Our university robotics team enters contests for self-driving boats and needs its own small unmanned catamaran surface vessel. It will run in pools and on calm lakes, always with people close by.

1. Quantity: one boat a year, built in a student prototype workshop. There is no money for moulds, and the largest printer we can book takes pieces up to 380 mm.
2. Size ready to run: at most 900 mm long, 700 mm wide and 700 mm high, to fit a car boot.
3. Mass: at most 13 kg without payload.
4. Payload: 2 kg, up to 130 × 70 × 60 mm, kept dry and held fast.
5. Motion: at least 1 m/s in still water, and able to turn on the spot.
6. Running time: one hour at 150 W average. The battery must be changeable at the waterside with one hand tool, with no bare live terminal on the propulsion supply.
7. Water depth: 300 mm must be enough. Set down on hard ground, the boat must not rest on its propulsion.
8. Weather: electronics protected to IP65; summer sun and 30 °C air.
9. Damage: with one hull holed and the payload aboard, it must stay afloat.
10. Stopping: a person at the boat, or at the hand transmitter, must each be able to cut all propulsion while the computer keeps running. Releasing the stop must not restart it.
11. Sensing and signals: it sees ahead, knows its position and heading, and shows a warning light visible from all round.
12. Handling: people will lift it by one hull or by its middle, payload aboard. It will be towed from the front with up to 150 N.
13. Cost: aim for €3,500 in materials and bought parts, student hours not counted.

The designer's answer:

**What the brief asks of the hulls**

The heaviest case is 13 kg plus 2 kg of payload. I budget 10.5 kg for the boat. A sum of the pieces comes nearer 11.3 kg, so I float it at that.

Each hull is 780 long, 100 wide and 170 deep. Both waterplanes together measure about 0.15 m², so a kilogram sinks the boat 7 mm. It draws about 87 mm empty and 101 mm with payload, which leaves 69 mm of freeboard. Hull centres 528 apart give a beam of 628 and leave room for a wide dry box between them.

Roll is stiff, pitch is not: I estimate only 12 N m of righting moment bow up. That governs the propulsion.

**Choosing the layout**

| Question | Chosen | Alternative | Why it loses |
|---|---|---|---|
| Steering | Two fixed thrusters, unequal thrust | One thruster and a rudder | A rudder has no grip at standstill, so no turn on the spot |
| | | Swivelling thrusters | Two more drives and seals under water, against the cost aim |
| Thruster place | Under each hull | Behind the transom | The duct is 96 across and the draft 87, so above keel level it breaks the surface |
| | | On a leg from a crossbar | The leg is 235 long from deck to axis |
| Hull | Printed nylon sections | Laminate over a shaped plug | A plug and much sanding for one pair of hulls |
| Dry box | Welded aluminium | Bought plastic box | Cheaper, but its walls conduct little heat from the controllers and computer |

**Thrust without lifting the bow**

Each thruster is a bought flooded unit giving 25 N. Its axis lies 65 below the keel at the duct's middle. I put the centre of gravity about 165 above the keels, so a level axis would have a 230 lever. Tilted 15° up toward the bow, the thrust line passes 153 from it. At 40 N in total the moment falls from 9.2 to 6.1 N m, and 97% of the thrust still drives ahead.

The autopilot holds the sum to 40 N and ramps it over 2 s. Turning on the spot, 2 × 20 N × 0.97 × 0.264 m gives 10 N m.

The motor drives the propeller directly: 0.043 N m/A × 6.5 A = 0.28 N m at full thrust, and 0.4 N m at the controller's limit. Its bearings run in water. The 30 A controllers limit it to 10 A. The bracket's screw rows are 126 apart, so 25 N astern, tilted and 65 below the keel, pulls a row with about 15 N.

**Keeping the propellers off the ground**

The duct reaches 113 below the keel. A skeg ahead of it reaches 118 and takes the ground first. Ashore, the boat tips forward onto skegs and forefeet, about 14° bow down, and the ducts rise further. I accept the odd stance to avoid a second pair of feet.

**Hulls that fit the printer and stay afloat**

Half of 780 is 390, over the printer's 380 even before a joint. Three sections, the longest 292, fit. They join in 15 mm laps with 0.4 play a side, filled with epoxy. A routed deck runs the full length across both seams.

No hole pierces a hull under water. The bracket's inserts sit in blind holes in solid keel floors, and motor cables run down the outside. Poured foam fills each hull to 138 above the keel: 291 g at 35 kg/m³ is 8.3 litres a hull, against the 6.7 that each must displace.

**Bars that survive being lifted by one hull**

The crossbars are 20 × 8 flat bar, 282 apart. Lifted by one hull at 15 kg, with 65% on the aft bar, the moment at the box's screw is 15 × 9.81 × 0.213 × 0.65 = 20 N m. The 5 mm hole leaves 15 × 8²/6 = 160 mm³, so about 130 MPa. 6061-T6 yields at about 240. Lifted by the boat's middle, a bar sees at most 15 × 9.81 × 0.65 / 2 × 0.264 = 13 N m, or about 80 MPa.

The tow bar is 20 × 5. A 150 N pull straight up, 97 from the front screw, gives 14.6 N m on (20 − 4) × 5²/6 = 67 mm³, or 220 MPa. So it is 7075-T6, which yields at over 400. The same pull lifts the front crossbar's middle with 200 N: 100 N × 264 mm on 165 mm³ is 160 MPa.

**A sealed box that sheds heat**

The box is 400 × 300 and 110 high with its lid. Controllers clamp to the rear wall. The computer's processor faces down onto a pad and an aluminium block bonded to the floor. At an estimated 2.3 K/W, 8 W adds 18 K.

The lid's sponge gasket is squeezed from 6.4 to 4, or 37.5%, at six screws. It will be squeezed less where the lid bows between them, most along the 276 at each side: that bow must be worked out, and a screw added there if the seal opens.

**Pieces and how they are made**

With one boat a year no tool pays. Costly nylon powder goes only where shapes are curved or carry many features; sheet, bar and cheap filament prints do the rest.

| Pieces | Material | Process | What it asks of the shape |
|---|---|---|---|
| Hull sections | PA12 | Powder printing, sealed, painted | Under 380; 2.4 skin |
| Thruster brackets, camera holder, lid rests, antenna seat | PA12 | Powder printing | Screw seats and keys built in |
| Decks, strips | ABS | Routed | Flat, one piece |
| Strip caps, tray, bulkheads, box pads | ABS | Laser | Flat |
| Crossbars, tow bar, backing and heat blocks | Aluminium 6061-T6; tow bar 7075-T6 | Sawn, drilled | Stock sections |
| Box, lid, feet | Aluminium 5052-H32 | Laser; shell and feet bent; box and feet welded | 1.5 to 3 sheet |
| Mast, mast foot | Aluminium 6061-T6 | Turned | M20 threads |
| Payload pan, battery stops, clamps, clips, motor terminal covers | PETG | Filament printing | Flat printing face |

Thrusters, controllers, battery, autopilot, computer, camera, radios, switches and beacon are bought.

**Power, stops and leads**

The battery is 14.8 V, 16 Ah. It feeds a 30 A fuse, an isolator and a contactor, then one 15 A fuse for each controller. The latching stop button and a radio-controlled relay lie in series with the contactor's coil, so either cuts both motors. The relay holds itself in through the button, so releasing the button restarts nothing. The logic supply branches off ahead of the contactor and stays alive.

Most traction leads keep to starboard and run beside their returns, away from the compass. Covers, boots and sleeved receptacles hide the supply's studs and tabs. The controllers' motor terminals are dead with the isolator off. Nothing makes anyone turn it off before opening the lid, so these terminals have insulating covers too. Each is bonded to its controller, and the cable enters by a 9 mm hole, too small for a finger. Motor cables leave through glands in the rear wall.

**Building and servicing it**

1. Glue the sections and bulkheads, pour the foam, then close each hull with its deck.
2. Join the hulls with the crossbars, bed the strip caps, and fit eyes and tow bar.
3. Screw thrusters to brackets, then brackets to keels.
4. Bolt on the welded box, connect the motor cables and bond the covers over their terminals, lower in the wired tray, fit the computer, then close the lid.

For a battery change, six screws come out with one hex key and the lid stands in two rests on the rear wall. The crossbar screws lie under the bonded caps, which must be cut free with a wire. The boat therefore travels assembled.

**Check against the brief**

| Need | Verdict |
|---|---|
| 1 Workshop | Met: no moulds, longest printed piece 292 |
| 2 Size | Met: 788 over the transom vents, 628 wide, 630 high |
| 3 Mass | Met: 10.5 kg budget, about 11.3 kg estimated; to be weighed |
| 4 Payload | Size and hold met: pan 150 × 80 inside, room for 70 in height, two straps; dryness rests on the IP65 test |
| 5 Motion | Turning met at 10 N m; speed to be tested, with drag estimated at 17 N at 1.2 m/s |
| 6 Running time, battery | Met: 14.8 × 16 = 237 Wh, 1.6 h at 150 W; one hex key; no bare live terminal, as the motor terminals, live if the isolator is left on, are covered too |
| 7 Depth, ground | Met: 219 with payload at rest; skeg 5 below duct |
| 8 Weather | IP65 to be tested. Sun on the lid heats the box. Of 0.12 m² × 1000 W/m² = 120 W, a dark lid would take in about 110 W, so it is painted white and takes in about 30. 30 °C in full sun is still doubtful, so the boat should wait in shade until the box, measured in such sun, stays within the limits of its battery and electronics. Also to be worked out: how hot the black hulls and dark decks get at their epoxy joints, and whether they need pale paint |
| 9 Holed hull | Met by volume: 8.3 against 6.7 litres |
| 10 Stops | Button met by the circuit. The transmitter's signal passes through the autopilot, which could hang: the stop board needs a watchdog or its own line from the receiver. Both stops are to be tried before each launch |
| 11 Sensing, light | Met: front camera, satellite antenna with compass, beacon 70 across, which no whip can hide |
| 12 Handling | Crossbars met at up to 160 of 240 MPa, tow bar at 220 of over 400; to be tested: the glued decks, and the box's feet, at which the bending crossbars pry when one hull is lifted. Before that, the load on these 2 mm feet must be calculated, and they must be thicker if they yield |
| 13 Cost | Not costed: the parts must be priced and summed against €3,500 before ordering. Fixed bought thrusters, no moulds, and sheet and bar wherever possible serve it |

The weakest point is pitch. Pushing hard against a wall could bring the transoms close to the water, which is why thrust is capped and ramped.

design.py (build123d, millimetres) builds the pieces and their assembly, and ends with product, the parts list, where each made piece names the folder of its shop programs. Its other words: bodies: what moves as one, the first standing still; joins: how the copies of a body hold; joints: a tree, each at 0 in the pose drawn; holds_by: the pair that keeps a setting, or hand, or load; stops: copies that meet at the end of a range; cables: drawn only; order: each copy with the way it comes from, and how far; show: about six seconds of the product at work; carries: the load of its use; yearly: how many are made in a year; spec: the ratings, loads, sizes and flows of such a product; drives: what moves each axis; tools: tool points with their payload; balances: it walks, flies, swims or balances. Part 1 of 3:

FILE: design.py
"""Twin-hull unmanned surface vessel. x runs to port, y aft, z up; the skegs touch z = 0."""

from math import atan, cos, pi, radians, sin, sqrt, tan

from build123d import *


UP = (Align.CENTER, Align.CENTER, Align.MIN)
DOWN = (Align.CENTER, Align.CENTER, Align.MAX)
CUT = Mode.SUBTRACT
FORWARD = (0, -1, 0)
SIDES = (1, -1)  # port, starboard
TAP_PITCH = {2.5: 0.45, 3: 0.5, 4: 0.7, 5: 0.8, 6: 1.0}
CLEAR = {2.5: 2.9, 3: 3.4, 4: 4.5, 5: 5.5, 6: 6.6}  # clearance holes
SINK = {4: 9.0, 5: 11.3}  # countersinks for ISO 10642
LEAD = 0.5  # lead-in chamfer
EDGE_BREAK = 0.4  # on cut metal edges that a hand or a lead meets
GLUE = 0.1  # bond line
PLAY, LAP_PLAY = 0.25, 0.4  # a side, on small and on large sintered pieces

# Thruster, a bought unit, along its axis from the tip of the nose cone
THRUSTER_L = 113
DUCT_R, THROAT_R, DUCT_FROM, DUCT_L = 48, 40, 42, 48
MOUNT_H = 52  # axis to mounting face
SHOE_W, SHOE_L, SHOE_PITCH, SHOE_TAP = 30, 38, (18, 26), 8  # four M4 inserts
HUB_D, NOSE_L, CARRIER_T, ARM_T, ARM_W, ARM_R, ARM_BOSS_D, VANE_BOSS_L = 38, 22, 6, 6, 4, 44, 8, 14
STATOR_D, STATOR_L, SHAFT_D, ROTOR_D, ROTOR_L, ROTOR_CAP = 26, 36, 5, 33, 24, 4
PROP_R, PROP_PITCH, PROP_WEB, BLADES = 38, 70, 6, 3
BLADE_ROWS = [(14, 26, 4), (22, 28, 3.4), (30, 26, 2.6), (39, 20, 2)]  # radius, chord, thickness
MOTOR_CABLE_D = 6  # 3 x 1 mm2 in polyurethane
STATOR_AT = NOSE_L + CARRIER_T
CABLE_AT = STATOR_AT + 7
ROTOR_AT = STATOR_AT + STATOR_L + ROTOR_CAP - ROTOR_L
DUCT_END = DUCT_FROM + DUCT_L

# Each thruster hangs under its hull, which keeps air from it. Its axis rises forward, so that its thrust has little lever to pitch the boat
THRUSTER_Y, AXIS_DROP, AXIS_TILT = 310, 65, 15  # middle of the duct, and so far under the keel
BRACKET_W, BRACKET_T, BRACKET_SEAT, BRACKET_END, SHOE_GRIP = 35, 9, 5, 10, 10
BRACKET_ROWS, BRACKET_PITCH = (-72, 54), 18  # from the duct's middle: beyond the cones, where a straight key reaches
INSERT_D, INSERT_L = 6, 10  # M5

# Hulls
HULL_X, HULL_W, HULL_L, STERN_Y = 264, 100, 780, 382
SEAM_YS = (116, -106)  # the printer takes 380 at most, so each hull has two glued seams; their bulkheads stand 10 or more from the bar backings
HULL_H, BILGE_H, BILGE_R = 170, 60, 72  # depth and bilge under water
BOW_ANGLE, STEM_R, NOSE_R = 35, 300, 6
WALL, GUNWALE, LAP, LEDGE, BULKHEAD_T = 2.4, 12, 15, 4, 3
DECK_T, DECK_BEVEL = 6, 4
SKEG_H, SKEG_AFT_Y, SKEG_ROOT, SKEG_TIP = 118, 224, (104, 12), (50, 7)  # stands ahead of the duct, and takes the ground 5 before it
SKEG_FLOOR_YS, KEEL_FLOOR_L, KEEL_FLOOR_H = (140, 205), 14, 16  # solid floors carry the skeg and hold the bracket's inserts
SHELL_H = HULL_H - DECK_T
LAP_OUT, LAP_IN = WALL + LAP_PLAY, 2 * WALL + LAP_PLAY  # a lap's faces, inside the skin
NOSE_SETBACK = NOSE_R / sin(radians(BOW_ANGLE)) - NOSE_R
KEEL_Z = SKEG_H
DECK_Z = KEEL_Z + HULL_H
STERN_L, MIDDLE_L, BOW_L = STERN_Y - SEAM_YS[0], SEAM_YS[0] - SEAM_YS[1], HULL_L - STERN_Y + SEAM_YS[1]
RIB_YS, RIB_H, RIB_TOP, FLOOR_H = (30, 165), 10, 83, 25  # from a section's aft end
FOAM_H, LIMBER_W = 138, 24  # foam fills each hull to well above the water; the air over it is one room
HULL_VENT_H, VENT_NUT = 152, (12, 18, 6)  # the transom's vent unscrews, and drains the hull when the boat is stood on end
CLIP_Y, CLIP_DROPS, CLIP_L, CLIP_MOUTH = 195, (20, 95), 14, 5.2
CLIP_BASE, CLIP_OFF, CLIP_H, CLIP_ARM, CLIP_SLOT, CLIP_LEAD = 2, 10, 14, 1.6, 1.5, 2  # the cable's middle stands CLIP_OFF from the hull

# Frame
STRIP_W, STRIP_FROM, STRIP_TO, STRIP_RIM, CAP_T = 40, -332, 378, 8, 2
EYE_YS, EYE_D, EYE_WIRE, EYE_RISE, EYE_SHANK = (-311, 360), 28, 4.5, 20, 30
EYE_WASHER_D, EYE_WASHER_T = 18, 1.6  # ISO 7093, wide enough for the plastic under it
BAR_W, BAR_T, BAR_Y, BAR_PAST = 20, 8, 141, 12
BAR_BOLTS = (-12, 4)  # from the hull's middle, under the cap
BACKING_T, BACKING_L, BACKING_W, BACKING_TAP, BACKING_DRILL = 15, 50, 20, 9, 12  # blind threads keep the hull tight
TOW_W, TOW_T, TOW_TIP_Y, TOW_HOLE_D = 20, 5, -250, 8
PAD_L, PAD_T = 60, 6

# Box and lid
BOX_W, BOX_L, BOX_H, SHEET_T, BEND_R = 400, 300, 100, 1.5, 2
RIM_T, RIM_W = 3, 25
GASKET_T, GASKET_GAP, GASKET_EDGE, GASKET_W = 6.4, 4, 18, 5  # 1/4 in free, and squeezed to the gap under the lid; it lies inside the screws
LID_T, LID_EDGE, LID_SCREW_L = 3, 12, 16
LID_SCREWS = [(i * (BOX_W / 2 - LID_EDGE), j * (BOX_L / 2 - LID_EDGE)) for j in (-1, 1) for i in (-1, 0, 1)]
FOOT_T, FOOT_W, FOOT_L, FOOT_H, FOOT_HOLE = 2, 16, 21, 28, 13
BOX_Z = DECK_Z + BAR_T + PAD_T
LID_Z = BOX_Z + BOX_H + RIM_T + GASKET_GAP
LID_TOP = LID_Z + LID_T
INNER_Y = BOX_L / 2 - SHEET_T
CAMERA_H, APERTURE_D, SCRIBE = 64, 16, 0.3
WINDOW_D, WINDOW_T, WINDOW_SEAL, HOLDER_T, HOLDER_EAR, HOLDER_PITCH, CAMERA_PITCH = 26, 3, 2.25, 22, 5, 50, 28  # a 3 mm O-ring, squeezed
GLAND_X, GLAND_H, GLAND_HOLE = 176, 50, 12.2  # for M12 x 1.5
SEAL_GAP, FINE_SEAL_GAP = 1.2, 0.8  # a 1.5 and a 1 mm O-ring, squeezed
ESC_X, ESC_H, ESC_SIZE, CLAMP_T, CLAMP_W, CLAMP_PITCH = 92, 56, (60, 30, 12), 4, 14, 50
ESC_BLOCK, ESC_COVER_H, ESC_COVER_HOLE = (9, 20, 3), 9, 9  # the motor's terminals and their cover, whose hole passes the cable but no finger
HEAT_PAD_T, HEAT_GAP = 2, 1.6  # free and squeezed
RIM_HEX, RIM_NUT_D, RIM_NUT_HEAD, RIM_NUT_L, RIM_NUT_THREAD, RIM_SEAL_D = 6.1, 11, 1.5, 15, (-4.5, -13), 7  # closed M4 rivet nuts, each on an O-ring
REST_X, REST_H, REST_W, REST_T, REST_SLOT, REST_DEPTH, REST_TOE, REST_DROP, REST_PITCH = 135, 70, 40, 5, 3.6, 26, 40, 18, 26  # slots for the open lid
STANDOFF_D, STANDOFF_L, STANDOFF_THREAD = 7.1, 10, 6.5  # weld studs tapped M4, which leave the floor whole
STUD_L, STUD_FLANGE_D, STUD_FLANGE = 10, 4.5, 0.8  # ISO 13918 M3 weld studs

# On the lid
MAST_XY, MAST_D, MAST_BORE, MAST_L, MAST_THREAD, MAST_PITCH, MAST_END = (-123, 10), 22, 14, 98, 20, 1.5, 11
MAST_RELIEF_D, MAST_RELIEF = 17.7, 3  # each thread relief holds an O-ring
MAST_FOOT_D, MAST_FOOT_T, MAST_BOSS_D, MAST_BOSS_H = 84, 8, 30, 12
MAST_PCD, MAST_TAP, MAST_DRILL, FOOT_SEAL_D, FOOT_SEAL_GAP = 62, 5.3, 6.1, 76, 1.5  # blind M3 threads inside a 2 mm O-ring
BEACON_D, BEACON_H, COLLAR_RING_D, COLLAR_RING_H = 70, 88, 62, 20
LENS_SEAT_R, LAMP_SEAT_R, BEACON_NECK, BEACON_LIP = 27, 13, 3, 1  # lens and lamp catch under the base's lips
STOP_XY, STOP_HOLE, STOP_HEAD_D, STOP_H, STOP_TRAVEL = (125, 92), 22.3, 40, 36, 4
STOP_KEY_W, STOP_KEY_TO = 3.2, 24.1  # IEC 60947-5-1 D22 hole, with its keyway
ISOLATOR_XY, ISOLATOR_HOLE, KNOB_D = (-125, 92), 32.5, 40
ISOLATOR_FLATS, SMA_FLAT, SEAT_FLAT = 30.3, 6, 18  # across the holes, so that nothing turns in them
SWITCH_DEPTH, TERMINAL_L = 32, 10
BLADE_W, BLADE_T, RECEPTACLE_L = 4.8, 0.8, 10  # DIN 46244 tabs, and how far an insulated receptacle stands beyond one
SEAT_XY, SEAT_D, SEAT_H, SEAT_SPIGOT_D, PUCK_D, PUCK_H, PUCK_AT, LEAD_HOLE = (0, 40), 50, 11, 20, 40, 7, 5, 12
PEG_XY, PEG_D, PEG_L, DRAIN_W = (0, -14), 3, 3, 3  # the peg points the compass ahead
WHIP_XYS, LONG_WHIP, SHORT_WHIP = [(28, -68), (125, -88)], 188, 113
SMA_D, SMA_PITCH, SMA_HOLE, SMA_L, SMA_NUT = 6.35, 0.706, 6.5, 10, 2  # 1/4-36 UNS
STOP_SEAL_D, ISOLATOR_SEAL_D = 27, 34  # O-rings in the flanges
MAST_Z = LID_TOP + MAST_BOSS_H

# In the box. The traction circuit keeps to the starboard side, away from the compass
TRAY_W, TRAY_L, TRAY_T = 340, 240, 4
TRAY_Z = BOX_Z + SHEET_T + STANDOFF_L + TRAY_T
STANDOFFS = [*[(96 * s, y) for y in (-50, 16) for s in SIDES], (132, 106), (-104, 106), (-15, -108)]
BATTERY_XY, BATTERY_SIZE, MAT_T = (15, 74), (190, 76, 48), 2  # it ends 11 short of the stop switch's receptacles
END_PLAY, END_T, END_H, END_CHEEK, END_FOOT, END_PITCH = 0.5, 4, 16, 10, 14, 40  # a stop at each end of the battery
PAN_XY, PAN_SIZE, PAN_T, PAN_PITCH, PAN_STRAPS = (0, -14), (154, 84, 20), 2, 170, 44  # takes a payload of 150 x 80 x 70
STRAP_W, STRAP_T, STRAP_PITCH, SLOT_W = 20, 1.5, 100, 4
FUSE_XY, FUSE_PITCH = (-116, -14), 74
LOGIC_FUSE_XY, LOGIC_FUSE_PITCH = (-160, -89), 48
CONTACTOR_XY, CONTACTOR_PITCH = (-150, -26), 52
BLOCK_XY, BLOCK_PITCH = (-142, 71), 82
TAB_T = 3
COVER_T, COVER_ROOM, COVER_SKIRT, COVER_PLAY, BARB, BARB_L, BARB_H = 1.2, 12, 6, 0.2, 0.5, 16, 2  # each fuse holder's snap-on cover
BOARD_XY, BOARD_SIZE, BOARD_T, BOARD_PITCH, BOARD_HOLE = (138, -14), (60, 90), 1.6, (50, 80), 2.7
BOARD_PLUGS = {"J1": (-12, 38), "J2": (1, 38), "J3": (13, 38), "J4": (-14, -38), "J5": (-1, -38), "J6": (13, -38), "J7": (23, -20)}
SPACER_L = 6
COMPUTER_XY, COMPUTER_SIZE, COMPUTER_OFF, COMPUTER_PITCH = (-92, -90), (85, 56), 10, (58, 49)  # placed by the middle of its holes; the board's own middle lies to port of that
HEAT_BLOCK, HEAT_TAP, HEAT_DRILL = (66, 60, 8), 5.2, 6.3  # on the box's floor, in a notch of the tray
CHIP_XY, CHIP_W, CHIP_H, NOTCH_PLAY = (-3, 4), 19, 2.4, 4  # the processor, under the board
COMPUTER_GAP = CHIP_H + HEAT_GAP
COMPUTER_H = HEAT_BLOCK[2] + COMPUTER_GAP - STANDOFF_L - TRAY_T  # its board, from the tray's top
PILOT_XY, PILOT_SIZE, DAMPER_T = (51, -91), (82, 50, 16), 5
RADIO_XY, RECEIVER_XY, REGULATOR_XY = (108, -94), (146, -104), (146, -76)
MODULE_SIZE, TAPE_T = (44, 24), 1


def around(centre, pitch_x, pitch_y):
    """The two or four holes of a pattern."""
    return sorted({(centre[0] + i * pitch_x / 2, centre[1] + j * pitch_y / 2) for i in SIDES for j in SIDES})


def ring(radius, count, start=0):
    return [(radius * cos(a), radius * sin(a)) for a in (radians(start + 360 * k / count) for k in range(count))]


def half_section(*points):
    """A profile of (radius, z) corners, to revolve about z."""
    with BuildSketch(Plane.XZ) as profile:
        Polygon(*points, align=None)
    return profile.sketch


def blind_thread(size, tap, drill):
    """A tapped hole down from z = 0, with the rest of its core hole and the drill's point."""
    core = (size - TAP_PITCH[size]) / 2
    with BuildPart() as hole:
        revolve(half_section((0, 0), (size / 2, 0), (size / 2, -tap), (core, -tap), (core, -drill), (0, -drill - core / tan(radians(59)))))
    return hole.part


def flatted(diameter, across):
    """A circle with one flat, toward +y."""
    with BuildSketch() as outline:
        Circle(diameter / 2)
        with Locations((0, across - diameter / 2)):
            Rectangle(diameter, diameter, align=(Align.CENTER, Align.MIN), mode=CUT)
    return outline.sketch


BOARD_HOLES, COMPUTER_HOLES = around(BOARD_XY, *BOARD_PITCH), around((0, 0), *COMPUTER_PITCH)
END_X = BATTERY_SIZE[0] / 2 + END_PLAY
TAB_HOLES = [*around(FUSE_XY, 0, FUSE_PITCH), *around(LOGIC_FUSE_XY, 0, LOGIC_FUSE_PITCH), *around(CONTACTOR_XY, 0, CONTACTOR_PITCH), *around(BLOCK_XY, 0, BLOCK_PITCH),
             *around(PAN_XY, PAN_PITCH, 0), *around(BATTERY_XY, 2 * (END_X + END_T + END_FOOT / 2), END_PITCH)]
MAST_SCREWS = ring(MAST_PCD / 2, 4, 45)


# ---- Hulls. A section starts at its aft end, on the keel, and runs forward. Its laps are filled and painted over.


def hull_section(inset=0, y=0):
    """The hull's cross-section, so far inside the skin."""
    side, radius = HULL_W / 2 - inset, BILGE_R - inset
    keel = HULL_W / 2 - BILGE_R + sqrt(radius**2 - (BILGE_H - inset) ** 2)
    with BuildSketch(Plane.XZ.offset(-y)) as section:
        with BuildLine():
            Polyline((-side, BILGE_H), (-side, SHELL_H - inset), (side, SHELL_H - inset), (side, BILGE_H))
            RadiusArc((side, BILGE_H), (keel, inset), radius)
            Line((keel, inset), (-keel, inset))
            RadiusArc((-keel, inset), (-side, BILGE_H), radius)
        make_face()
    return section.sketch


def hull_plan(inset, aft, length):
    """The deck's outline, so far inside its edge."""
    half, angle = HULL_W / 2 - inset, radians(BOW_ANGLE)
    apex = aft - length - NOSE_SETBACK + inset / sin(angle)
    shoulder = apex + half / tan(angle)
    with BuildSketch() as plan:
        Polygon((0, apex), (half, shoulder), (half, aft), (-half, aft), (-half, shoulder), align=None)
        fillet(plan.vertices().sort_by(Axis.Y)[0], NOSE_R)
    return plan.sketch


def hull_frame(outer, inner, y):
    """A ring between two depths inside the skin."""
    with BuildSketch(Plane.XZ.offset(-y)) as frame:
        add(Plane.XZ.to_local_coords(hull_section(outer)))
        add(Plane.XZ.to_local_coords(hull_section(inner)), mode=CUT)
    return frame.sketch


def rib_section(y, top=RIB_TOP):
    """A rib round the bilge, with a floor across the keel."""
    with BuildSketch(Plane.XZ) as room:
        add(Plane.XZ.to_local_coords(hull_section(WALL + RIB_H)))
        Rectangle(HULL_W, 2 * FLOOR_H, mode=CUT)
    with BuildSketch(Plane.XZ.offset(y)) as rib:
        add(Plane.XZ.to_local_coords(hull_section(WALL / 2)))
        add(room.sketch_local, mode=CUT)
        Rectangle(HULL_W, 2 * top, mode=Mode.INTERSECT)
    return rib.sketch


def bow_body(inset):
    """Two facets, each curved under, meet in a rounded stem."""
    with BuildPart() as body:
        extrude(hull_section(inset), BOW_L + LAP, dir=FORWARD)
        for side in SIDES:
            outward = Vector(side * cos(radians(BOW_ANGLE)), -sin(radians(BOW_ANGLE)))
            with BuildSketch(Plane((0, -BOW_L - NOSE_SETBACK, SHELL_H), x_dir=outward, z_dir=outward.cross(Vector(0, 0, 1)))):
                with Locations((-STEM_R, 0)):
                    Circle(STEM_R - inset)
            extrude(amount=HULL_L, both=True, mode=Mode.INTERSECT)
        stem = [e for e in body.edges() if e.bounding_box().size.X < 0.01 and abs(e.center().X) < 0.01]
        fillet(stem, NOSE_R - inset)
    return body.part


def make_bow_section():
    with BuildPart() as bow:
        add(bow_body(0))
        add(bow_body(WALL), mode=CUT)
        extrude(Pos(Z=SHELL_H) * hull_plan(GUNWALE, 0, BOW_L), 2 * WALL, dir=(0, 0, -1), mode=CUT)
        for y in RIB_YS:
            extrude(rib_section(y), WALL, dir=FORWARD)
    return bow.part


def straight_section(length, transom):
    """A parallel section, with a lap that enters the next one forward, and a ledge in the lap for the bulkhead."""
    step, nose, end = 3 * WALL - length, 1.5, -length - LAP
    with BuildPart() as shell:
        extrude(hull_section(), length, dir=FORWARD)
        extrude(hull_section(LAP_OUT, -length), LAP - nose, dir=FORWARD)
        loft([hull_section(LAP_OUT, end + nose), hull_section(LAP_OUT + 1, end)], ruled=True)
        extrude(hull_section(WALL, -transom), -step - transom, dir=FORWARD, mode=CUT)
        loft([hull_section(WALL, step), hull_section(LAP_IN, step - 2 * WALL)], ruled=True, mode=CUT)
        extrude(hull_section(LAP_IN, step - 2 * WALL), 2 * LAP, dir=FORWARD, mode=CUT)
        extrude(hull_frame(LAP_IN - 1, LAP_IN + LEDGE, end + BULKHEAD_T + WALL), WALL, dir=FORWARD)
        with Locations((0, -transom, SHELL_H)):
            Box(HULL_W - 2 * GUNWALE, length + LAP, GUNWALE, align=(Align.CENTER, Align.MAX, Align.MAX), mode=CUT)
    return shell.part


def make_middle_section():
    with BuildPart() as middle:
        add(straight_section(MIDDLE_L, 0))
        for y in RIB_YS:
            extrude(rib_section(y), WALL, dir=FORWARD)
    return middle.part


BRACKET_BOLTS = [p for y in BRACKET_ROWS for p in around((0, y), BRACKET_PITCH, 0)]


def stern_shell():
    """With its skeg, four ribs on solid floors, and a pocket for the vent's nut. Nothing pierces it under water."""
    with BuildPart() as stern:
        add(straight_section(STERN_L, WALL))
        for y in (*SKEG_FLOOR_YS, *[THRUSTER_Y + row for row in BRACKET_ROWS]):
            extrude(rib_section(STERN_Y - y), WALL / 2, both=True)
            extrude(rib_section(STERN_Y - y, KEEL_FLOOR_H), KEEL_FLOOR_L / 2, both=True)
        for z, size in ((0, SKEG_ROOT), (-SKEG_H, SKEG_TIP)):
            with BuildSketch(Plane((0, SKEG_AFT_Y - STERN_Y - size[0] / 2, z))):
                SlotOverall(*size, rotation=90)
        loft(ruled=True)
        with BuildSketch(Plane((0, -WALL, HULL_VENT_H), x_dir=(1, 0, 0), z_dir=FORWARD)):
            RegularPolygon(VENT_NUT[1] / 2 + WALL, 6, major_radius=False)
            RegularPolygon(VENT_NUT[1] / 2 + PLAY, 6, major_radius=False, mode=CUT)
        extrude(amount=VENT_NUT[2])
        with Locations(Plane((0, 0, HULL_VENT_H), z_dir=(0, 1, 0))):
            Hole(VENT_NUT[0] / 2 + PLAY, WALL)
    return stern.part


def make_stern_section():
    """The bracket's inserts sit in blind holes in the keel."""
    with BuildPart() as stern:
        add(stern_shell())
        with Locations(*[Location((x, y + THRUSTER_Y - STERN_Y, 0), (180, 0, 0)) for x, y in BRACKET_BOLTS]):
            Hole(INSERT_D / 2, INSERT_L + 2)
    return stern.part


def make_bulkhead():
    """Sits on the ledge in a lap, and reaches up between the gunwales to the deck. Air and bilge water pass through its notch."""
    with BuildPart() as bulkhead:
        with BuildSketch():
            add(Plane.XZ.to_local_coords(hull_section(LAP_IN + LAP_PLAY)))
            with Locations((0, SHELL_H)):
                Rectangle(HULL_W - 2 * (GUNWALE + LAP_PLAY), GUNWALE, align=(Align.CENTER, Align.MAX))
                RectangleRounded(LIMBER_W, 2 * (SHELL_H - FOAM_H), 4, mode=CUT)
        extrude(amount=BULKHEAD_T)
    return bulkhead.part


def foam(room, shell, start):
    """Poured between the gunwales, in lifts, before the deck goes on; it rises round the ribs and bonds to the skin."""
    with BuildPart() as fill:
        add(room)
        with Locations((0, -start, 0)):
            Box(2 * HULL_W, HULL_L, FOAM_H, align=(Align.CENTER, Align.MAX, Align.MIN), mode=Mode.INTERSECT)
        add(shell, mode=CUT)
    return fill.part


def straight_room(length):
    with BuildPart() as room:
        extrude(hull_section(WALL + GLUE), length - WALL / 2, dir=FORWARD)
        extrude(hull_section(LAP_IN + GLUE), length + LAP - BULKHEAD_T, dir=FORWARD)
    return room.part


def make_stern_foam():
    return foam(straight_room(STERN_L), stern_shell(), WALL)


def make_middle_foam():
    return foam(straight_room(MIDDLE_L), make_middle_section(), LAP)


def make_bow_foam():
    return foam(bow_body(WALL + GLUE), make_bow_section(), LAP)


DECK_EYES = [(0, y) for y in EYE_YS]
DECK_BOLTS = [(x, s * BAR_Y) for s in SIDES for x in BAR_BOLTS]


def make_port_deck():
    with BuildPart() as plate:
        extrude(hull_plan(0, STERN_Y, HULL_L), DECK_T)
        chamfer(plate.edges().group_by(Axis.Z)[-1], DECK_BEVEL)
        with Locations(*DECK_EYES):
            Hole(CLEAR[6] / 2)
        with Locations(*DECK_BOLTS):
            Hole(CLEAR[5] / 2)
    return plate.part


def make_starboard_deck():
    with BuildPart() as plate:
        add(make_port_deck())
        mirror(about=Plane.YZ, mode=Mode.REPLACE)
    return plate.part


def strip_plan():
    with BuildSketch() as plan:
        with Locations((0, STRIP_FROM)):
            Rectangle(STRIP_W, STRIP_TO - STRIP_FROM, align=(Align.CENTER, Align.MIN))
        fillet(plan.vertices().group_by(Axis.Y)[0], 0.4 * STRIP_W)
        fillet(plan.vertices().group_by(Axis.Y)[-1], 4)
        with Locations(*DECK_EYES):
            Circle(CLEAR[6] / 2, mode=CUT)
    return plan.sketch


def make_deck_strip():
    """Notched on its inboard side for the crossbars; turned over for the other hull."""
    land = 20
    with BuildPart() as strip:
        with BuildSketch():
            add(strip_plan())
            with Locations(*[(BAR_PAST + 3.5, s * BAR_Y) for s in SIDES]):
                RectangleRounded(2 * STRIP_W, BAR_W + 0.4, 3.5, align=(Align.MAX, Align.CENTER), mode=CUT)
            for a, b in zip((EYE_YS[0], -BAR_Y, BAR_Y), (-BAR_Y, BAR_Y, EYE_YS[1])):
                with Locations((0, (a + b) / 2)):
                    SlotOverall(b - a - 2 * land, STRIP_W - 2 * STRIP_RIM, rotation=90, mode=CUT)
        extrude(amount=BAR_T)
    return strip.part


def make_strip_cap():
    """Of the strip's own plastic and bonded to it from end to end, so that it lies flat in heat and cold."""
    with BuildPart() as cap:
        extrude(strip_plan(), CAP_T)
    return cap.part


def plate(length, width, thickness, holes=(), hole_d=0, corner=3):
    with BuildPart() as flat:
        with BuildSketch():
            RectangleRounded(length, width, corner)
            if holes:
                with Locations(*holes):
                    Circle(hole_d / 2, mode=CUT)
        extrude(amount=thickness)
    return flat.part


BACKING_HOLES = around((0, 0), BAR_BOLTS[1] - BAR_BOLTS[0], 0)


def backing(holes, size):
    with BuildPart() as block:
        Box(BACKING_L, BACKING_W, BACKING_T, align=DOWN)
        with Locations(*holes):
            add(blind_thread(size, BACKING_TAP, BACKING_DRILL), mode=CUT)
    return block.part


def make_bar_backing():
    return backing(BACKING_HOLES, 5)


def make_eye_backing():
    return backing([(0, 0)], 6)


def make_cable_clip():
    """Two sprung arms with a lead-in hold the cable on the saddle between them; x points away from the hull."""
    bore = MOTOR_CABLE_D
    with BuildPart() as clip:
        with BuildSketch():
            Rectangle(CLIP_BASE, 24, align=(Align.MIN, Align.CENTER))
            Rectangle(CLIP_H, bore + 2 * CLIP_ARM, align=(Align.MIN, Align.CENTER))
            with Locations((CLIP_OFF, 0)):
                Circle(bore / 2, mode=CUT)
                Rectangle(bore, CLIP_MOUTH, align=(Align.MIN, Align.CENTER), mode=CUT)
            throat, flare = CLIP_MOUTH / 2, (CLIP_MOUTH + CLIP_LEAD) / 2
            Polygon((CLIP_H - CLIP_LEAD, -throat), (CLIP_H, -flare), (CLIP_H, flare), (CLIP_H - CLIP_LEAD, throat), align=None, mode=CUT)
            with Locations(*around((CLIP_BASE, 0), 0, bore - CLIP_SLOT)):
                SlotOverall(CLIP_OFF - CLIP_BASE + CLIP_SLOT / 2, CLIP_SLOT, align=(Align.MIN, Align.CENTER), mode=CUT)
        extrude(amount=CLIP_L)
    return clip.part


DUCT_MIDDLE = Location((0, 0, -AXIS_DROP), (-AXIS_TILT, 0, 0))  # from the keel; y runs aft along the axis
SHOE_FACE = DUCT_MIDDLE * Pos(Z=MOUNT_H)
SHOE_SCREWS = [SHOE_FACE * Pos(*p, SHOE_GRIP) for p in around((0, 0), *SHOE_PITCH)]


def make_thruster_bracket():
    """A flange under the keel, at z = 0, with a wedge that tilts the thruster. The heads of the shoe's screws are sunk in its top."""
    fore, aft = BRACKET_ROWS[0] - BRACKET_END, BRACKET_ROWS[1] + BRACKET_END
    heel = (SHOE_FACE * Pos(Y=SHOE_L / 2)).position
    rise = -BRACKET_T - heel.Z
    with BuildPart() as bracket:
        with BuildSketch():
            with Locations((0, fore)):
                RectangleRounded(BRACKET_W, aft - fore, 8, align=(Align.CENTER, Align.MIN))
        extrude(amount=-BRACKET_T)
        with BuildSketch(Plane.YZ):
            Polygon((heel.Y - rise / tan(radians(AXIS_TILT)), -BRACKET_T), (heel.Y, heel.Z), (heel.Y + rise, -BRACKET_T), align=None)
        extrude(amount=BRACKET_W / 2, both=True)
        with Locations(*SHOE_SCREWS):
            CounterSinkHole(CLEAR[4] / 2, SINK[4] / 2, counter_sink_angle=90)
        with Locations(*[Location((*p, -BRACKET_T), (180, 0, 0)) for p in BRACKET_BOLTS]):
            CounterBoreHole(CLEAR[5] / 2, 6, BRACKET_T - BRACKET_SEAT, BRACKET_T)
    return bracket.part


# ---- Frame

BAR_L = 2 * (HULL_X + BAR_PAST)
BAR_SINKS = [(s * (HULL_X + x), 0) for s in SIDES for x in BAR_BOLTS]
BAR_TAPS = [(s * (BOX_W / 2 + FOOT_HOLE), 0) for s in SIDES]
TOW_TAPS = around((0, 0), 0, 2 * BAR_Y)
TOW_END_Y = BAR_Y + BAR_W / 2
TOW_EYE_Y = TOW_TIP_Y + TOW_W / 2 + 2


def make_crossbar():
    with BuildPart() as bar:
        Box(BAR_L, BAR_W, BAR_T, align=DOWN)
        with Locations(*BAR_SINKS):
            CounterSinkHole(CLEAR[5] / 2, SINK[5] / 2, counter_sink_angle=90)
        with Locations(*BAR_TAPS):
            Hole(5 / 2)
        Hole(CLEAR[4] / 2)
    return bar.part


def make_tow_bar():
    """Screwed from below, so that no countersink weakens its root: 200 N across its eye gives 290 MPa."""
    with BuildPart() as bar:
        with Locations((0, (TOW_TIP_Y + TOW_END_Y) / 2)):
            Box(TOW_W, TOW_END_Y - TOW_TIP_Y, TOW_T, align=DOWN)
        with Locations((0, TOW_EYE_Y)):
            Hole(TOW_HOLE_D / 2)
        chamfer(bar.faces().filter_by(Plane.XY).edges(), EDGE_BREAK)
        with Locations(*TOW_TAPS):
            Hole(4 / 2)
    return bar.part


def make_box_pad():
    with BuildPart() as pad:
        with BuildSketch():
            with Locations((BAR_W / 2, 0)):
                RectangleRounded(PAD_L, BAR_W, 2, align=(Align.MAX, Align.CENTER))
            Circle(CLEAR[5] / 2, mode=CUT)
        extrude(amount=PAD_T)
    return pad.part


# ---- Box: a folded channel, two end walls and a rim, TIG-welded tight


def box_section(inset=0):
    with BuildSketch() as section:
        with Locations((0, inset)):
            Rectangle(BOX_W - 2 * inset, BOX_H - inset, align=(Align.CENTER, Align.MIN))
        fillet(section.vertices().group_by(Axis.Y)[0], BEND_R + SHEET_T - inset)
    return section.sketch


def make_box_shell():
    with BuildPart() as shell:
        with BuildSketch(Plane.XZ):
            add(box_section())
            add(box_section(SHEET_T), mode=CUT)
        extrude(amount=INNER_Y, both=True)
    return shell.part


CAMERA_STUDS = around((0, CAMERA_H), HOLDER_PITCH, 0)
CLAMP_STUDS = around((0, ESC_H), 2 * ESC_X, CLAMP_PITCH)
REST_STUDS = [p for s in SIDES for p in around((s * REST_X, REST_H - REST_DROP), REST_PITCH, 0)]
REAR_PORTS = [(x, GLAND_H) for x in (GLAND_X, -GLAND_X, 0)]  # two glands and the vent, all below the open lid
SCRIBE_SPANS = [(2, CAMERA_H - APERTURE_D / 2 - 2), (CAMERA_H + APERTURE_D / 2 + 2, BOX_H - 2)]


def make_front_wall():
    """Lies outer face up. The scribed centre line sights the camera."""
    with BuildPart() as wall:
        with BuildSketch():
            add(box_section())
            with Locations((0, CAMERA_H)):
                Circle(APERTURE_D / 2, mode=CUT)
        extrude(amount=SHEET_T)
        chamfer(wall.edges().group_by(Axis.Z)[-1], EDGE_BREAK)
        for a, b in SCRIBE_SPANS:
            with Locations((0, (a + b) / 2, SHEET_T)):
                Box(SCRIBE, b - a, SCRIBE, align=DOWN, mode=CUT)
    return wall.part


def make_rear_wall():
    """Lies outer face down. Its holes keep their full faces for the O-rings."""
    with BuildPart() as wall:
        with BuildSketch():
            add(box_section())
            with Locations(*REAR_PORTS):
                Circle(GLAND_HOLE / 2, mode=CUT)
        extrude(amount=SHEET_T)
        chamfer(wall.faces().sort_by(Axis.Z)[0].outer_wire().edges(), EDGE_BREAK)
    return wall.part


def make_box_rim():
    """Its opening is broken on both faces; its lower outer edge lies in the weld."""
    with BuildPart() as rim:
        with BuildSketch():
            RectangleRounded(BOX_W, BOX_L, 1)
            RectangleRounded(BOX_W - 2 * RIM_W, BOX_L - 2 * RIM_W, 8, mode=CUT)
        extrude(amount=RIM_T)
        under, top = rim.faces().filter_by(Plane.XY).sort_by(Axis.Z)
        chamfer([*top.edges(), *under.inner_wires().edges()], EDGE_BREAK)
        with BuildSketch():
            with Locations(*LID_SCREWS):
                RegularPolygon(RIM_HEX / 2, 6, major_radius=False)
        extrude(amount=RIM_T, mode=CUT)
    return rim.part


def make_lid_gasket():
    """Soft closed-cell sponge (ASTM D1056 2A1), narrow and tall, so that it stays squeezed where the lid bows between the screws."""
    with BuildPart() as gasket:
        with BuildSketch():
            RectangleRounded(BOX_W - 2 * GASKET_EDGE, BOX_L - 2 * GASKET_EDGE, 9 + GASKET_W)
            offset(amount=-GASKET_W, mode=CUT)
        extrude(amount=GASKET_T)
    return gasket.part


def make_box_foot():
    with BuildPart() as foot:
        with BuildSketch(Plane.XZ) as angle:
            Polygon((0, 0), (FOOT_L, 0), (FOOT_L, FOOT_T), (FOOT_T, FOOT_T), (FOOT_T, FOOT_H), (0, FOOT_H), align=None)
            outside, inside = angle.vertices().sort_by_distance((0, 0))[:2]
            fillet(outside, BEND_R + FOOT_T)
            fillet(angle.vertices().sort_by_distance(inside)[0], BEND_R)
        extrude(amount=FOOT_W / 2, both=True)
        with Locations((FOOT_HOLE, 0)):
            Hole(CLEAR[5] / 2)
    return foot.part


def make_lid():
    holes = [(LID_SCREWS, CLEAR[4]), ([(MAST_XY[0] + x, MAST_XY[1] + y) for x, y in MAST_SCREWS], CLEAR[3]), ([MAST_XY], MAST_BORE), ([STOP_XY], STOP_HOLE)]
    with BuildSketch() as isolator:
        Circle(ISOLATOR_HOLE / 2)
        Rectangle(ISOLATOR_FLATS, 2 * ISOLATOR_HOLE, mode=Mode.INTERSECT)
    keyed = [([ISOLATOR_XY], isolator.sketch), ([SEAT_XY], flatted(SEAT_SPIGOT_D, SEAT_FLAT)), (WHIP_XYS, flatted(SMA_HOLE, SMA_FLAT))]
    with BuildPart() as lid:
        with BuildSketch():
            RectangleRounded(BOX_W, BOX_L, 3)
            for places, diameter in holes:
                with Locations(*places):
                    Circle(diameter / 2, mode=CUT)
            with Locations(STOP_XY):
                Rectangle(STOP_KEY_W, STOP_KEY_TO - STOP_HOLE / 2, align=(Align.CENTER, Align.MIN), mode=CUT)
            for places, outline in keyed:
                with Locations(*places):
                    add(outline, mode=CUT)
        extrude(amount=LID_T)
        chamfer([edge for face in lid.faces().filter_by(Plane.XY) for edge in face.outer_wire().edges()], EDGE_BREAK)
    return lid.part


def make_lid_rest():
    """On the outside of the rear wall, at y = 0. The open lid stands upright on z = 0, its rear edge down and its mast aft."""
    slot, back, mouth = REST_T + REST_SLOT, 2 * REST_T + REST_SLOT, 2
    with BuildPart() as rest:
        with BuildSketch(Plane.YZ):
            Polygon((0, -REST_TOE), (REST_T, -REST_TOE), (REST_T, -2 * REST_T), (back, -REST_T), (back, REST_DEPTH), (slot + mouth, REST_DEPTH), (slot, REST_DEPTH - mouth), (slot, 0),
                    (REST_T, 0), (REST_T, REST_DEPTH - mouth), (REST_T - mouth, REST_DEPTH), (0, REST_DEPTH), align=None)
        extrude(amount=REST_W / 2, both=True)
        with Locations(Plane.XZ), Locations(*around((0, -REST_DROP), REST_PITCH, 0)):
            CounterBoreHole(CLEAR[3] / 2, STUD_FLANGE_D / 2 + 0.5, STUD_FLANGE + 0.4)
    return rest.part


MAST_MOUTH_D = MAST_RELIEF_D + 2 * SEAL_GAP


def make_mast_foot():
    """Threaded M20 x 1.5 under a plain mouth for the mast's O-ring. Its own O-ring lies in the step under its edge."""
    r, boss, bore, mouth, step = MAST_FOOT_D / 2, MAST_BOSS_D / 2, MAST_THREAD / 2, MAST_MOUTH_D / 2, FOOT_SEAL_D / 2
    with BuildPart() as foot:
        revolve(half_section((bore, 0), (step, 0), (step, FOOT_SEAL_GAP), (r, FOOT_SEAL_GAP), (r, MAST_FOOT_T - 1), (r - 1, MAST_FOOT_T),
                             (boss + 2, MAST_FOOT_T), (boss, MAST_FOOT_T + 2), (boss, MAST_BOSS_H - 1), (boss - 1, MAST_BOSS_H),
                             (mouth + 0.3, MAST_BOSS_H), (mouth, MAST_BOSS_H - LEAD), (mouth, MAST_BOSS_H - MAST_RELIEF), (bore, MAST_BOSS_H - MAST_RELIEF)))
        with Locations(*[Location(p, (180, 0, 0)) for p in MAST_SCREWS]):
            add(blind_thread(3, MAST_TAP, MAST_DRILL), mode=CUT)
    return foot.part


def make_mast():
    """Both ends are threaded M20 x 1.5; z = 0 is the lower shoulder."""
    end = [(MAST_BORE / 2, -MAST_END), (MAST_THREAD / 2 - 1, -MAST_END), (MAST_THREAD / 2, 1 - MAST_END), (MAST_THREAD / 2, -MAST_RELIEF),
           (MAST_RELIEF_D / 2, -MAST_RELIEF), (MAST_RELIEF_D / 2, 0), (MAST_D / 2, 0)]
    with BuildPart() as mast:
        revolve(half_section(*end, *[(r, MAST_L - z) for r, z in end[::-1]]))
    return mast.part


SEAT_SPIGOT_L = LID_T - 1


def make_antenna_seat():
    """The antenna stands 1 proud of its rim, which drains aft. The spigot's flat and the peg's hole keep the compass in line with the boat."""
    r, cup = SEAT_D / 2, PUCK_D / 2 + PLAY
    with BuildPart() as seat:
        extrude(flatted(SEAT_SPIGOT_D - 2 * PLAY, SEAT_FLAT - 2 * PLAY), -SEAT_SPIGOT_L)
        chamfer(seat.edges().group_by(Axis.Z)[0], LEAD)
        revolve(half_section((0, 0), (r, 0), (r, SEAT_H - 1), (r - 1, SEAT_H), (cup + LEAD, SEAT_H), (cup, SEAT_H - LEAD), (cup, PUCK_AT), (0, PUCK_AT)))
        Hole(LEAD_HOLE / 2)
        with Locations((0, 0, PUCK_AT)):
            Box(DRAIN_W, SEAT_D, DRAIN_W, align=(Align.CENTER, Align.MIN, Align.MIN), mode=CUT)
            with Locations(PEG_XY):
                Hole(PEG_D / 2 + PLAY, PEG_L + LEAD)
    return seat.part


# ---- In the box

STRAP_XS = [BATTERY_XY[0] + s * STRAP_PITCH / 2 for s in SIDES]


def make_tray():
    with BuildPart() as tray:
        with BuildSketch():
            RectangleRounded(TRAY_W, TRAY_L, 10)
            with Locations((COMPUTER_XY[0] + COMPUTER_OFF, COMPUTER_XY[1] + COMPUTER_SIZE[1] / 2 + NOTCH_PLAY)):
                RectangleRounded(COMPUTER_SIZE[0] + 2 * NOTCH_PLAY, TRAY_L, 3, align=(Align.CENTER, Align.MAX), mode=CUT)
            with Locations(*STANDOFFS, *TAB_HOLES):
                Circle(CLEAR[4] / 2, mode=CUT)
            with Locations(*BOARD_HOLES):
                Circle(CLEAR[2.5] / 2, mode=CUT)
            with Locations(*around(BATTERY_XY, STRAP_PITCH, BATTERY_SIZE[1] + SLOT_W)):
                SlotOverall(STRAP_W + 6, SLOT_W, mode=CUT)
            with Locations(*around(PAN_XY, PAN_SIZE[0] + SLOT_W, PAN_STRAPS)):
                SlotOverall(STRAP_W + 6, SLOT_W, rotation=90, mode=CUT)
        extrude(amount=TRAY_T)
    return tray.part


def make_battery_mat():
    return plate(BATTERY_SIZE[0] - 10, BATTERY_SIZE[1] - 6, MAT_T)


def make_battery_stop():
    """A wall across the battery's end, at x = 0, with a cheek at each side. Its top edge leads the battery in."""
    inside, lead = BATTERY_SIZE[1] + 2 * END_PLAY, END_T / 2
    with BuildPart() as stop:
        with BuildSketch():
            with Locations((END_T, 0)):
                RectangleRounded(END_T + END_CHEEK, inside + 2 * END_T, 1, align=(Align.MAX, Align.CENTER))
        extrude(amount=END_H)
        for z, grown in ((0, 0), (END_H - lead, 0), (END_H, lead)):
            with BuildSketch(Plane((grown, 0, z))):
                Rectangle(2 * END_CHEEK, inside + 2 * grown, align=(Align.MAX, Align.CENTER))
        loft(ruled=True, mode=CUT)
        with BuildSketch():
            RectangleRounded(END_T + END_FOOT, END_PITCH + END_FOOT, 3, align=(Align.MIN, Align.CENTER))
            with Locations(*around((END_T + END_FOOT / 2, 0), 0, END_PITCH)):
                Circle(CLEAR[4] / 2, mode=CUT)
        extrude(amount=TAB_T)
    return stop.part


def make_heat_block():
    """Carries the computer, and leads its processor's heat into the box's floor; z = 0 is its top."""
    with BuildPart() as block:
        Box(*HEAT_BLOCK, align=DOWN)
        with Locations(*COMPUTER_HOLES):
            add(blind_thread(2.5, HEAT_TAP, HEAT_DRILL), mode=CUT)
    return block.part


def make_payload_pan():
    """Its walls keep a payload from sliding, and two straps hold it down on the mat."""
    length, width, height = PAN_SIZE
    with BuildPart() as pan:
        with BuildSketch():
            RectangleRounded(length, width, 3 + PAN_T)
        extrude(amount=height)
        with BuildSketch():
            SlotCenterToCenter(PAN_PITCH, 12)
        extrude(amount=TAB_T)
        with BuildSketch(Plane.XY.offset(PAN_T)):
            RectangleRounded(length - 2 * PAN_T, width - 2 * PAN_T, 3)
        extrude(amount=height, mode=CUT)
        with GridLocations(PAN_PITCH, 0, 2, 1):
            Hole(CLEAR[4] / 2)
    return pan.part


def make_payload_mat():
    return plate(PAN_SIZE[0] - 2 * PAN_T - 2, PAN_SIZE[1] - 2 * PAN_T - 2, MAT_T)


def make_damping_pad():
    return plate(PILOT_SIZE[0] - 4, PILOT_SIZE[1] - 4, DAMPER_T)


def make_module_pad():
    return plate(*MODULE_SIZE, TAPE_T)


def make_stop_board():
    return plate(*BOARD_SIZE, BOARD_T, around((0, 0), *BOARD_PITCH), BOARD_HOLE)


def make_camera_holder():
    """Presses the window on its O-ring against the front wall, at z = 0, and carries the camera."""
    pocket, bore, seat = WINDOW_D / 2 + 0.2, 9.5, WINDOW_SEAL + WINDOW_T
    with BuildPart() as holder:
        with BuildSketch():
            RectangleRounded(CAMERA_PITCH + 8, CAMERA_PITCH + 8, 4)
        extrude(amount=HOLDER_T)
        with BuildSketch():
            SlotCenterToCenter(HOLDER_PITCH, 14)
        extrude(amount=HOLDER_EAR)
        revolve(half_section((0, 0), (pocket + LEAD, 0), (pocket, LEAD), (pocket, seat), (bore, seat), (bore, HOLDER_T), (0, HOLDER_T)), mode=CUT)
        with Locations(Rot(X=180)), GridLocations(HOLDER_PITCH, 0, 2, 1):
            CounterBoreHole(CLEAR[3] / 2, STUD_FLANGE_D / 2 + 0.5, STUD_FLANGE + 0.4)
        with Locations(Pos(Z=HOLDER_T)), GridLocations(CAMERA_PITCH, CAMERA_PITCH, 2, 2):
            Hole(1.7 / 2, 8)
    return holder.part


def make_camera_window():
    with BuildPart() as window:
        Cylinder(WINDOW_D / 2, WINDOW_T, align=UP)
    return window.part


def make_controller_clamp():
    """Presses a motor controller's heat plate into its pad on the rear wall, at z = 0."""
    half, high = ESC_SIZE[1] / 2 + 0.3, ESC_SIZE[2] + HEAT_GAP
    with BuildPart() as clamp:
        with BuildSketch(Plane.YZ):
            Rectangle(CLAMP_PITCH + 12, CLAMP_T, align=(Align.CENTER, Align.MIN))
            Rectangle(2 * (half + CLAMP_T), high + CLAMP_T, align=(Align.CENTER, Align.MIN))
            Rectangle(2 * half, high, align=(Align.CENTER, Align.MIN), mode=CUT)
        extrude(amount=CLAMP_W / 2, both=True)
        with Locations(Rot(X=180)), GridLocations(0, CLAMP_PITCH, 1, 2):
            CounterBoreHole(CLEAR[3] / 2, STUD_FLANGE_D / 2 + 0.5, STUD_FLANGE + 0.4)
    return clamp.part


def make_terminal_cover():
    """Stands on a motor controller's face, at z = 0, over the motor's terminals. It is threaded on the cable before that is wired."""
    length, width = ESC_BLOCK[0] + 2 * PLAY, ESC_BLOCK[1] + 2 * PLAY
    with BuildPart() as cap:
        Box(length + 2 * COVER_T, width + 2 * COVER_T, ESC_COVER_H, align=UP)
        Box(length, width, ESC_COVER_H - COVER_T, align=UP, mode=CUT)
        Cylinder(ESC_COVER_HOLE / 2, ESC_COVER_H, align=UP, mode=CUT)
    return cap.part


# ---- Bought units. A thruster's z runs aft along its axis, and its y points up.

ARMS = ring(ARM_R, 4, 45)
SHOE_HOLES = around((0, DUCT_L / 2), *SHOE_PITCH)


def make_duct():
    """A foil ring with its mounting shoe, and four vanes that carry the tail cone."""
    nose, boss_at = (DUCT_R + THROAT_R) / 2, DUCT_L - VANE_BOSS_L
    with BuildPart() as duct:
        with BuildSketch(Plane.XZ):
            with BuildLine():
                ThreePointArc((THROAT_R, 4), (nose, 0), (DUCT_R, 4))
                Line((DUCT_R, 4), (DUCT_R, 16))
                TangentArc((DUCT_R, 16), (THROAT_R + 3, DUCT_L), tangent=(0, 1))
                Polyline((THROAT_R + 3, DUCT_L), (THROAT_R, DUCT_L), (THROAT_R, 4))
            make_face()
        revolve()
        with BuildSketch(Plane.XY.offset((DUCT_L - SHOE_L) / 2)):
            Polygon((-SHOE_W / 2, MOUNT_H), (-SHOE_W / 2 - 6, THROAT_R - 3), (SHOE_W / 2 + 6, THROAT_R - 3), (SHOE_W / 2, MOUNT_H), align=None)
            Circle(THROAT_R + 1, mode=CUT)
        extrude(amount=SHOE_L)
        with Locations(*ARMS):
            Cylinder(ARM_BOSS_D / 2 - 1, 8, align=UP)
        with BuildSketch(Plane.XY.offset(boss_at + 2)):
            with PolarLocations((THROAT_R + 1) / 2, 4, 45):
                RectangleRounded(THROAT_R + 1, 3, 1)
        extrude(amount=VANE_BOSS_L - 4)
        with Locations((0, 0, boss_at)):
            Cylinder(HUB_D / 2, VANE_BOSS_L, align=UP)
        with Locations(*[Location((x, MOUNT_H, z), (-90, 0, 0)) for x, z in SHOE_HOLES]):
            Hole(4 / 2, SHOE_TAP)
    return duct.part


def make_motor_carrier():
    """A cup for the stator, on four arms. The cable is potted in the strut, which leads it out beyond the duct's mouth; it is fitted pointing inboard."""
    length = DUCT_FROM - NOSE_L
    with BuildPart() as carrier:
        Cylinder(HUB_D / 2, length, align=UP)
        with BuildSketch(Plane.XY.offset(length - ARM_T)):
            with PolarLocations(ARM_R / 2, 4, 45):
                Rectangle(ARM_R, ARM_W)
            with Locations(*ARMS):
                Circle(ARM_BOSS_D / 2)
        extrude(amount=ARM_T)
        with Locations(Pos(Z=length - ARM_T)), Locations(*ARMS):
            Cylinder(2.75, 3, align=DOWN)
            add(hex_socket(2.5, -1.5, 1.5), mode=CUT)
        strut = Plane((0, 0, CABLE_AT - NOSE_L), x_dir=(1, 0, 0), z_dir=(0, 1, 0))
        with BuildSketch(strut):
            SlotOverall(MOTOR_CABLE_D + 6, MOTOR_CABLE_D + 4, rotation=90)
        extrude(amount=MOUNT_H)
        with BuildSketch(strut):
            Circle(MOTOR_CABLE_D / 2)
        extrude(amount=MOUNT_H, mode=CUT)
        with Locations((0, 0, CARRIER_T)):
            Cylinder(STATOR_D / 2, length, align=UP, mode=CUT)
    return carrier.part


def cone(length):
    """A half ellipsoid on z = 0, with the wells of its two screws."""
    with BuildPart() as tip:
        with BuildSketch(Plane.XZ):
            Ellipse(HUB_D / 2, length)
            Rectangle(HUB_D, 2 * length, align=(Align.MIN, Align.MIN), mode=Mode.INTERSECT)
        revolve()
        with Locations(Pos(Z=length)), GridLocations(0, HUB_D / 2, 1, 2):
            Hole(3, length / 2)
    return tip.part


def make_nose_cone():
    return cone(NOSE_L)


def make_tail_cone():
    return cone(THRUSTER_L - DUCT_END)


def blade_section(radius, chord, thickness):
    angle = atan(PROP_PITCH / (2 * pi * radius))
    with BuildSketch(Plane((radius, 0, (ROTOR_L + PROP_WEB) / 2), x_dir=(0, cos(angle), sin(angle)), z_dir=(1, 0, 0))) as section:
        with BuildLine():
            Spline((chord / 2, 0.4), (0, thickness / 2), (-chord / 2, 0.4))
            Line((-chord / 2, 0.4), (-chord / 2, -0.4))
            Spline((-chord / 2, -0.4), (0, -thickness / 2), (chord / 2, -0.4))
            Line((chord / 2, -0.4), (chord / 2, 0.4))
        make_face()
    return section.sketch


def make_right_propeller():
    """Its hub covers the magnet bell."""
    with BuildPart() as blade:
        loft([blade_section(*row) for row in BLADE_ROWS])
        Cylinder(PROP_R, ROTOR_L + PROP_WEB, align=UP, mode=Mode.INTERSECT)
    with BuildPart() as propeller:
        Cylinder(HUB_D / 2, ROTOR_L + PROP_WEB, align=UP)
        with PolarLocations(0, BLADES, 90):
            add(blade.part)
        Cylinder(ROTOR_D / 2, ROTOR_L, align=UP, mode=CUT)
    return propeller.part


def make_left_propeller():
    with BuildPart() as propeller:
        add(make_right_propeller())
        mirror(about=Plane.YZ, mode=Mode.REPLACE)
    return propeller.part


def make_motor_stator():
    """The potted winding, on the tube that holds the water-lubricated bearings."""
    with BuildPart() as stator:
        Cylinder(STATOR_D / 2, STATOR_L - 2, align=UP)
        Cylinder(SHAFT_D, STATOR_L - GLUE, align=UP)
        with Locations(Pos(Z=ROTOR_AT - STATOR_AT)), PolarLocations(STATOR_D / 2, 12, 15):
            Box(2, 1.5, STATOR_L, align=UP, mode=CUT)
        Hole(SHAFT_D / 2)
    return stator.part


def make_motor_rotor():
    """The magnet bell, with its shaft."""
    depth, bore = ROTOR_L - ROTOR_CAP, STATOR_D / 2 + 0.5
    with BuildPart() as rotor:
        Cylinder(ROTOR_D / 2, ROTOR_L, align=UP)
        Cylinder(bore, depth, align=UP, mode=CUT)
        with PolarLocations(bore, 14):
            Box(3, 1, depth - 3, align=UP, mode=CUT)
        with Locations((0, 0, depth)):
            Cylinder((SHAFT_D - 0.1) / 2, STATOR_L - 1, align=DOWN)
    return rotor.part

def make_eye_bolt():
    with BuildPart() as eye:
        Cylinder(6 / 2, EYE_SHANK, align=DOWN)
        revolve(half_section((0, 0), (5, 0), (5, 3), (3.2, 8), (0, 8)))
        with Locations(Location((0, 0, EYE_RISE), (90, 0, 0))):
            Torus((EYE_D - EYE_WIRE) / 2, EYE_WIRE / 2)
    return eye.part


def make_beacon_base():
    r = COLLAR_RING_D / 2
    with BuildPart() as base:
        revolve(half_section((MAST_THREAD / 2, 0), (r - 5, 0), (r, 5), (r, COLLAR_RING_H), (0, COLLAR_RING_H), (0, COLLAR_RING_H - 3), (MAST_THREAD / 2, COLLAR_RING_H - 3)))
        for z, lip, height in ((0, 0, BEACON_NECK), (BEACON_NECK, BEACON_LIP, 2)):
            with BuildSketch(Plane.XY.offset(COLLAR_RING_H + z)):
                Circle(LENS_SEAT_R + lip)
                Circle(LAMP_SEAT_R - lip, mode=CUT)
            extrude(amount=height)
    return base.part


def make_beacon_lens():
    r, wall = BEACON_D / 2, 2
    with BuildPart() as lens:
        with BuildSketch(Plane.XZ):
            with BuildLine():
                Polyline((0, BEACON_H), (0, BEACON_H - wall))
                RadiusArc((0, BEACON_H - wall), (r - wall, BEACON_H - r), r - wall)
                Polyline((r - wall, BEACON_H - r), (r - wall, 5), (r - 4, BEACON_NECK), (LENS_SEAT_R, BEACON_NECK), (LENS_SEAT_R, 0), (r - 4, 0), (r, 4), (r, BEACON_H - r))
                RadiusArc((r, BEACON_H - r), (0, BEACON_H), -r)
            make_face()
        revolve()
    return lens.part


def make_beacon_lamp():
    with BuildPart() as lamp:
        with BuildSketch(Plane.XY.offset(BEACON_NECK + 2)):
            RegularPolygon(14, 6, major_radius=False)
        extrude(amount=50)
        Cylinder(LAMP_SEAT_R, BEACON_NECK, align=UP)
        Cylinder(LAMP_SEAT_R - BEACON_LIP, BEACON_NECK + 2, align=UP)
        for z in (15, 30, 45):
            with Locations(Pos(Z=z)), PolarLocations(14, 6, 30):
                Box(3, 5, 5)
    return lamp.part


STOP_BEZEL, STOP_SLEEVE, STOP_HEAD_H, STOP_TABS = 6, 15, 15, 12


def seal_groove(bore):
    """For a 1.5 O-ring, in a flange that stands on z = 0."""
    return make_sleeve(bore, bore + 4, SEAL_GAP)


def make_stop_switch():
    """z = 0 is the panel's face."""
    with BuildPart() as switch:
        revolve(half_section((0, -SWITCH_DEPTH), (11, -SWITCH_DEPTH), (11, 0), (16.5, 0), (16.5, STOP_BEZEL - 3), (13.5, STOP_BEZEL), (11, STOP_BEZEL), (11, STOP_SLEEVE),
                             (6.1, STOP_SLEEVE), (6.1, 0), (8, 0), (8, -2 - STOP_TRAVEL), (0, -2 - STOP_TRAVEL)))
        with Locations(Pos(Z=-SWITCH_DEPTH)), GridLocations(0, STOP_TABS, 1, 2):
            Box(BLADE_W, BLADE_T, TERMINAL_L, align=DOWN)
        with Locations((0, STOP_KEY_TO - STOP_HOLE / 2 - 0.2, 0)):
            Box(STOP_KEY_W - 0.3, 3, LID_T - LEAD, align=(Align.CENTER, Align.MAX, Align.MAX))
        add(seal_groove(STOP_SEAL_D), mode=CUT)
    return switch.part


def make_stop_button():
    r, under = STOP_HEAD_D / 2, STOP_H - STOP_HEAD_H
    with BuildPart() as button:
        with BuildSketch(Plane.XZ) as profile:
            with BuildLine():
                Polyline((0, STOP_H), (0, -2), (7.9, -2), (7.9, 0), (6, 0), (6, under), (11.3, under), (11.3, STOP_SLEEVE - 3), (13.5, STOP_SLEEVE - 3), (13.5, under - 2), (r, under + 1), (r, STOP_H - 3))
                TangentArc((0, STOP_H), (r, STOP_H - 3), tangent=(1, 0))
            make_face()
            fillet(profile.vertices().group_by(Axis.X)[-1], 2)
        revolve()
    return button.part


def make_isolator_switch():
    """z = 0 is the panel's face. The knob's lug runs in a quarter-circle pocket."""
    with BuildPart() as switch:
        revolve(half_section((0, -SWITCH_DEPTH), (16, -SWITCH_DEPTH), (16, 0), (21, 0), (21, 3), (5.1, 3), (5.1, -6), (7, -6), (7, -9.2), (0, -9.2)))
        with BuildSketch(Plane.XY.offset(-9.2)):
            Polygon((-1.5, -1.5), (12, -1.5), (12, 12), (-1.5, 12), align=None)
            Circle(12, mode=Mode.INTERSECT)
        extrude(amount=3.2, mode=CUT)
        with Locations(Pos(Z=-SWITCH_DEPTH)), GridLocations(ISOLATOR_STUDS, 0, 2, 1):
            Cylinder(COLLAR_R, COLLAR_H, align=DOWN)
            Cylinder(POLE_R, TERMINAL_L, align=DOWN)
        with PolarLocations((ISOLATOR_FLATS - 0.3) / 2, 2):
            Box(2, KNOB_D, SWITCH_DEPTH, align=(Align.MIN, Align.CENTER, Align.MAX), mode=CUT)
        add(seal_groove(ISOLATOR_SEAL_D), mode=CUT)
    return switch.part


def make_isolator_knob():
    with BuildPart() as knob:
        revolve(half_section((0, -9.1), (6.9, -9.1), (6.9, -6.1), (5, -6.1), (5, 3.1), (KNOB_D / 2, 3.1), (KNOB_D / 2, 9), (KNOB_D / 2 - 3, 12), (0, 12)))
        with Locations((0, 0, -9.1)):
            Box(11, 3, 3, align=(Align.MIN, Align.CENTER, Align.MIN))
        with BuildSketch(Plane.XY.offset(12)):
            SlotOverall(KNOB_D - 8, 9, rotation=90)
        extrude(amount=7)
        fillet(knob.edges().group_by(Axis.Z)[-1], 2)
    return knob.part


def make_satellite_antenna():
    with BuildPart() as puck:
        Cylinder(PUCK_D / 2, PUCK_H, align=UP)
        fillet(puck.edges().sort_by(Axis.Z)[-1], 1)
        with Locations(PEG_XY):
            Cylinder(PEG_D / 2, PEG_L, align=DOWN)
    return puck.part


def whip(length, foot_d, foot_l, root_d, tip_d):
    socket = SMA_L - LID_T - SMA_NUT + 1
    with BuildPart() as antenna:
        revolve(half_section((SMA_D / 2, 0), (foot_d / 2, 0), (foot_d / 2, foot_l), (root_d / 2, foot_l + 3), (tip_d / 2, length), (0, length), (0, socket), (SMA_D / 2, socket)))
        fillet(antenna.edges().filter_by(GeomType.CIRCLE).sort_by(Axis.Z)[-1], tip_d / 3)
    return antenna.part


def make_long_antenna():
    return whip(LONG_WHIP, 13, 45, 12, 9)


def make_short_antenna():
    return whip(SHORT_WHIP, 9, 16, 6, 4.5)


def make_antenna_socket():
    """z = 0 is the panel's back."""
    with BuildPart() as socket:
        extrude(flatted(SMA_D, SMA_FLAT - 0.2), SMA_L)
        with BuildSketch():
            RegularPolygon(5.5, 6, major_radius=False)
        extrude(amount=-2)
        add(make_sleeve(SMA_D, 9.1, FINE_SEAL_GAP, DOWN), mode=CUT)
        Cylinder(2, TERMINAL_L, align=DOWN)
    return socket.part
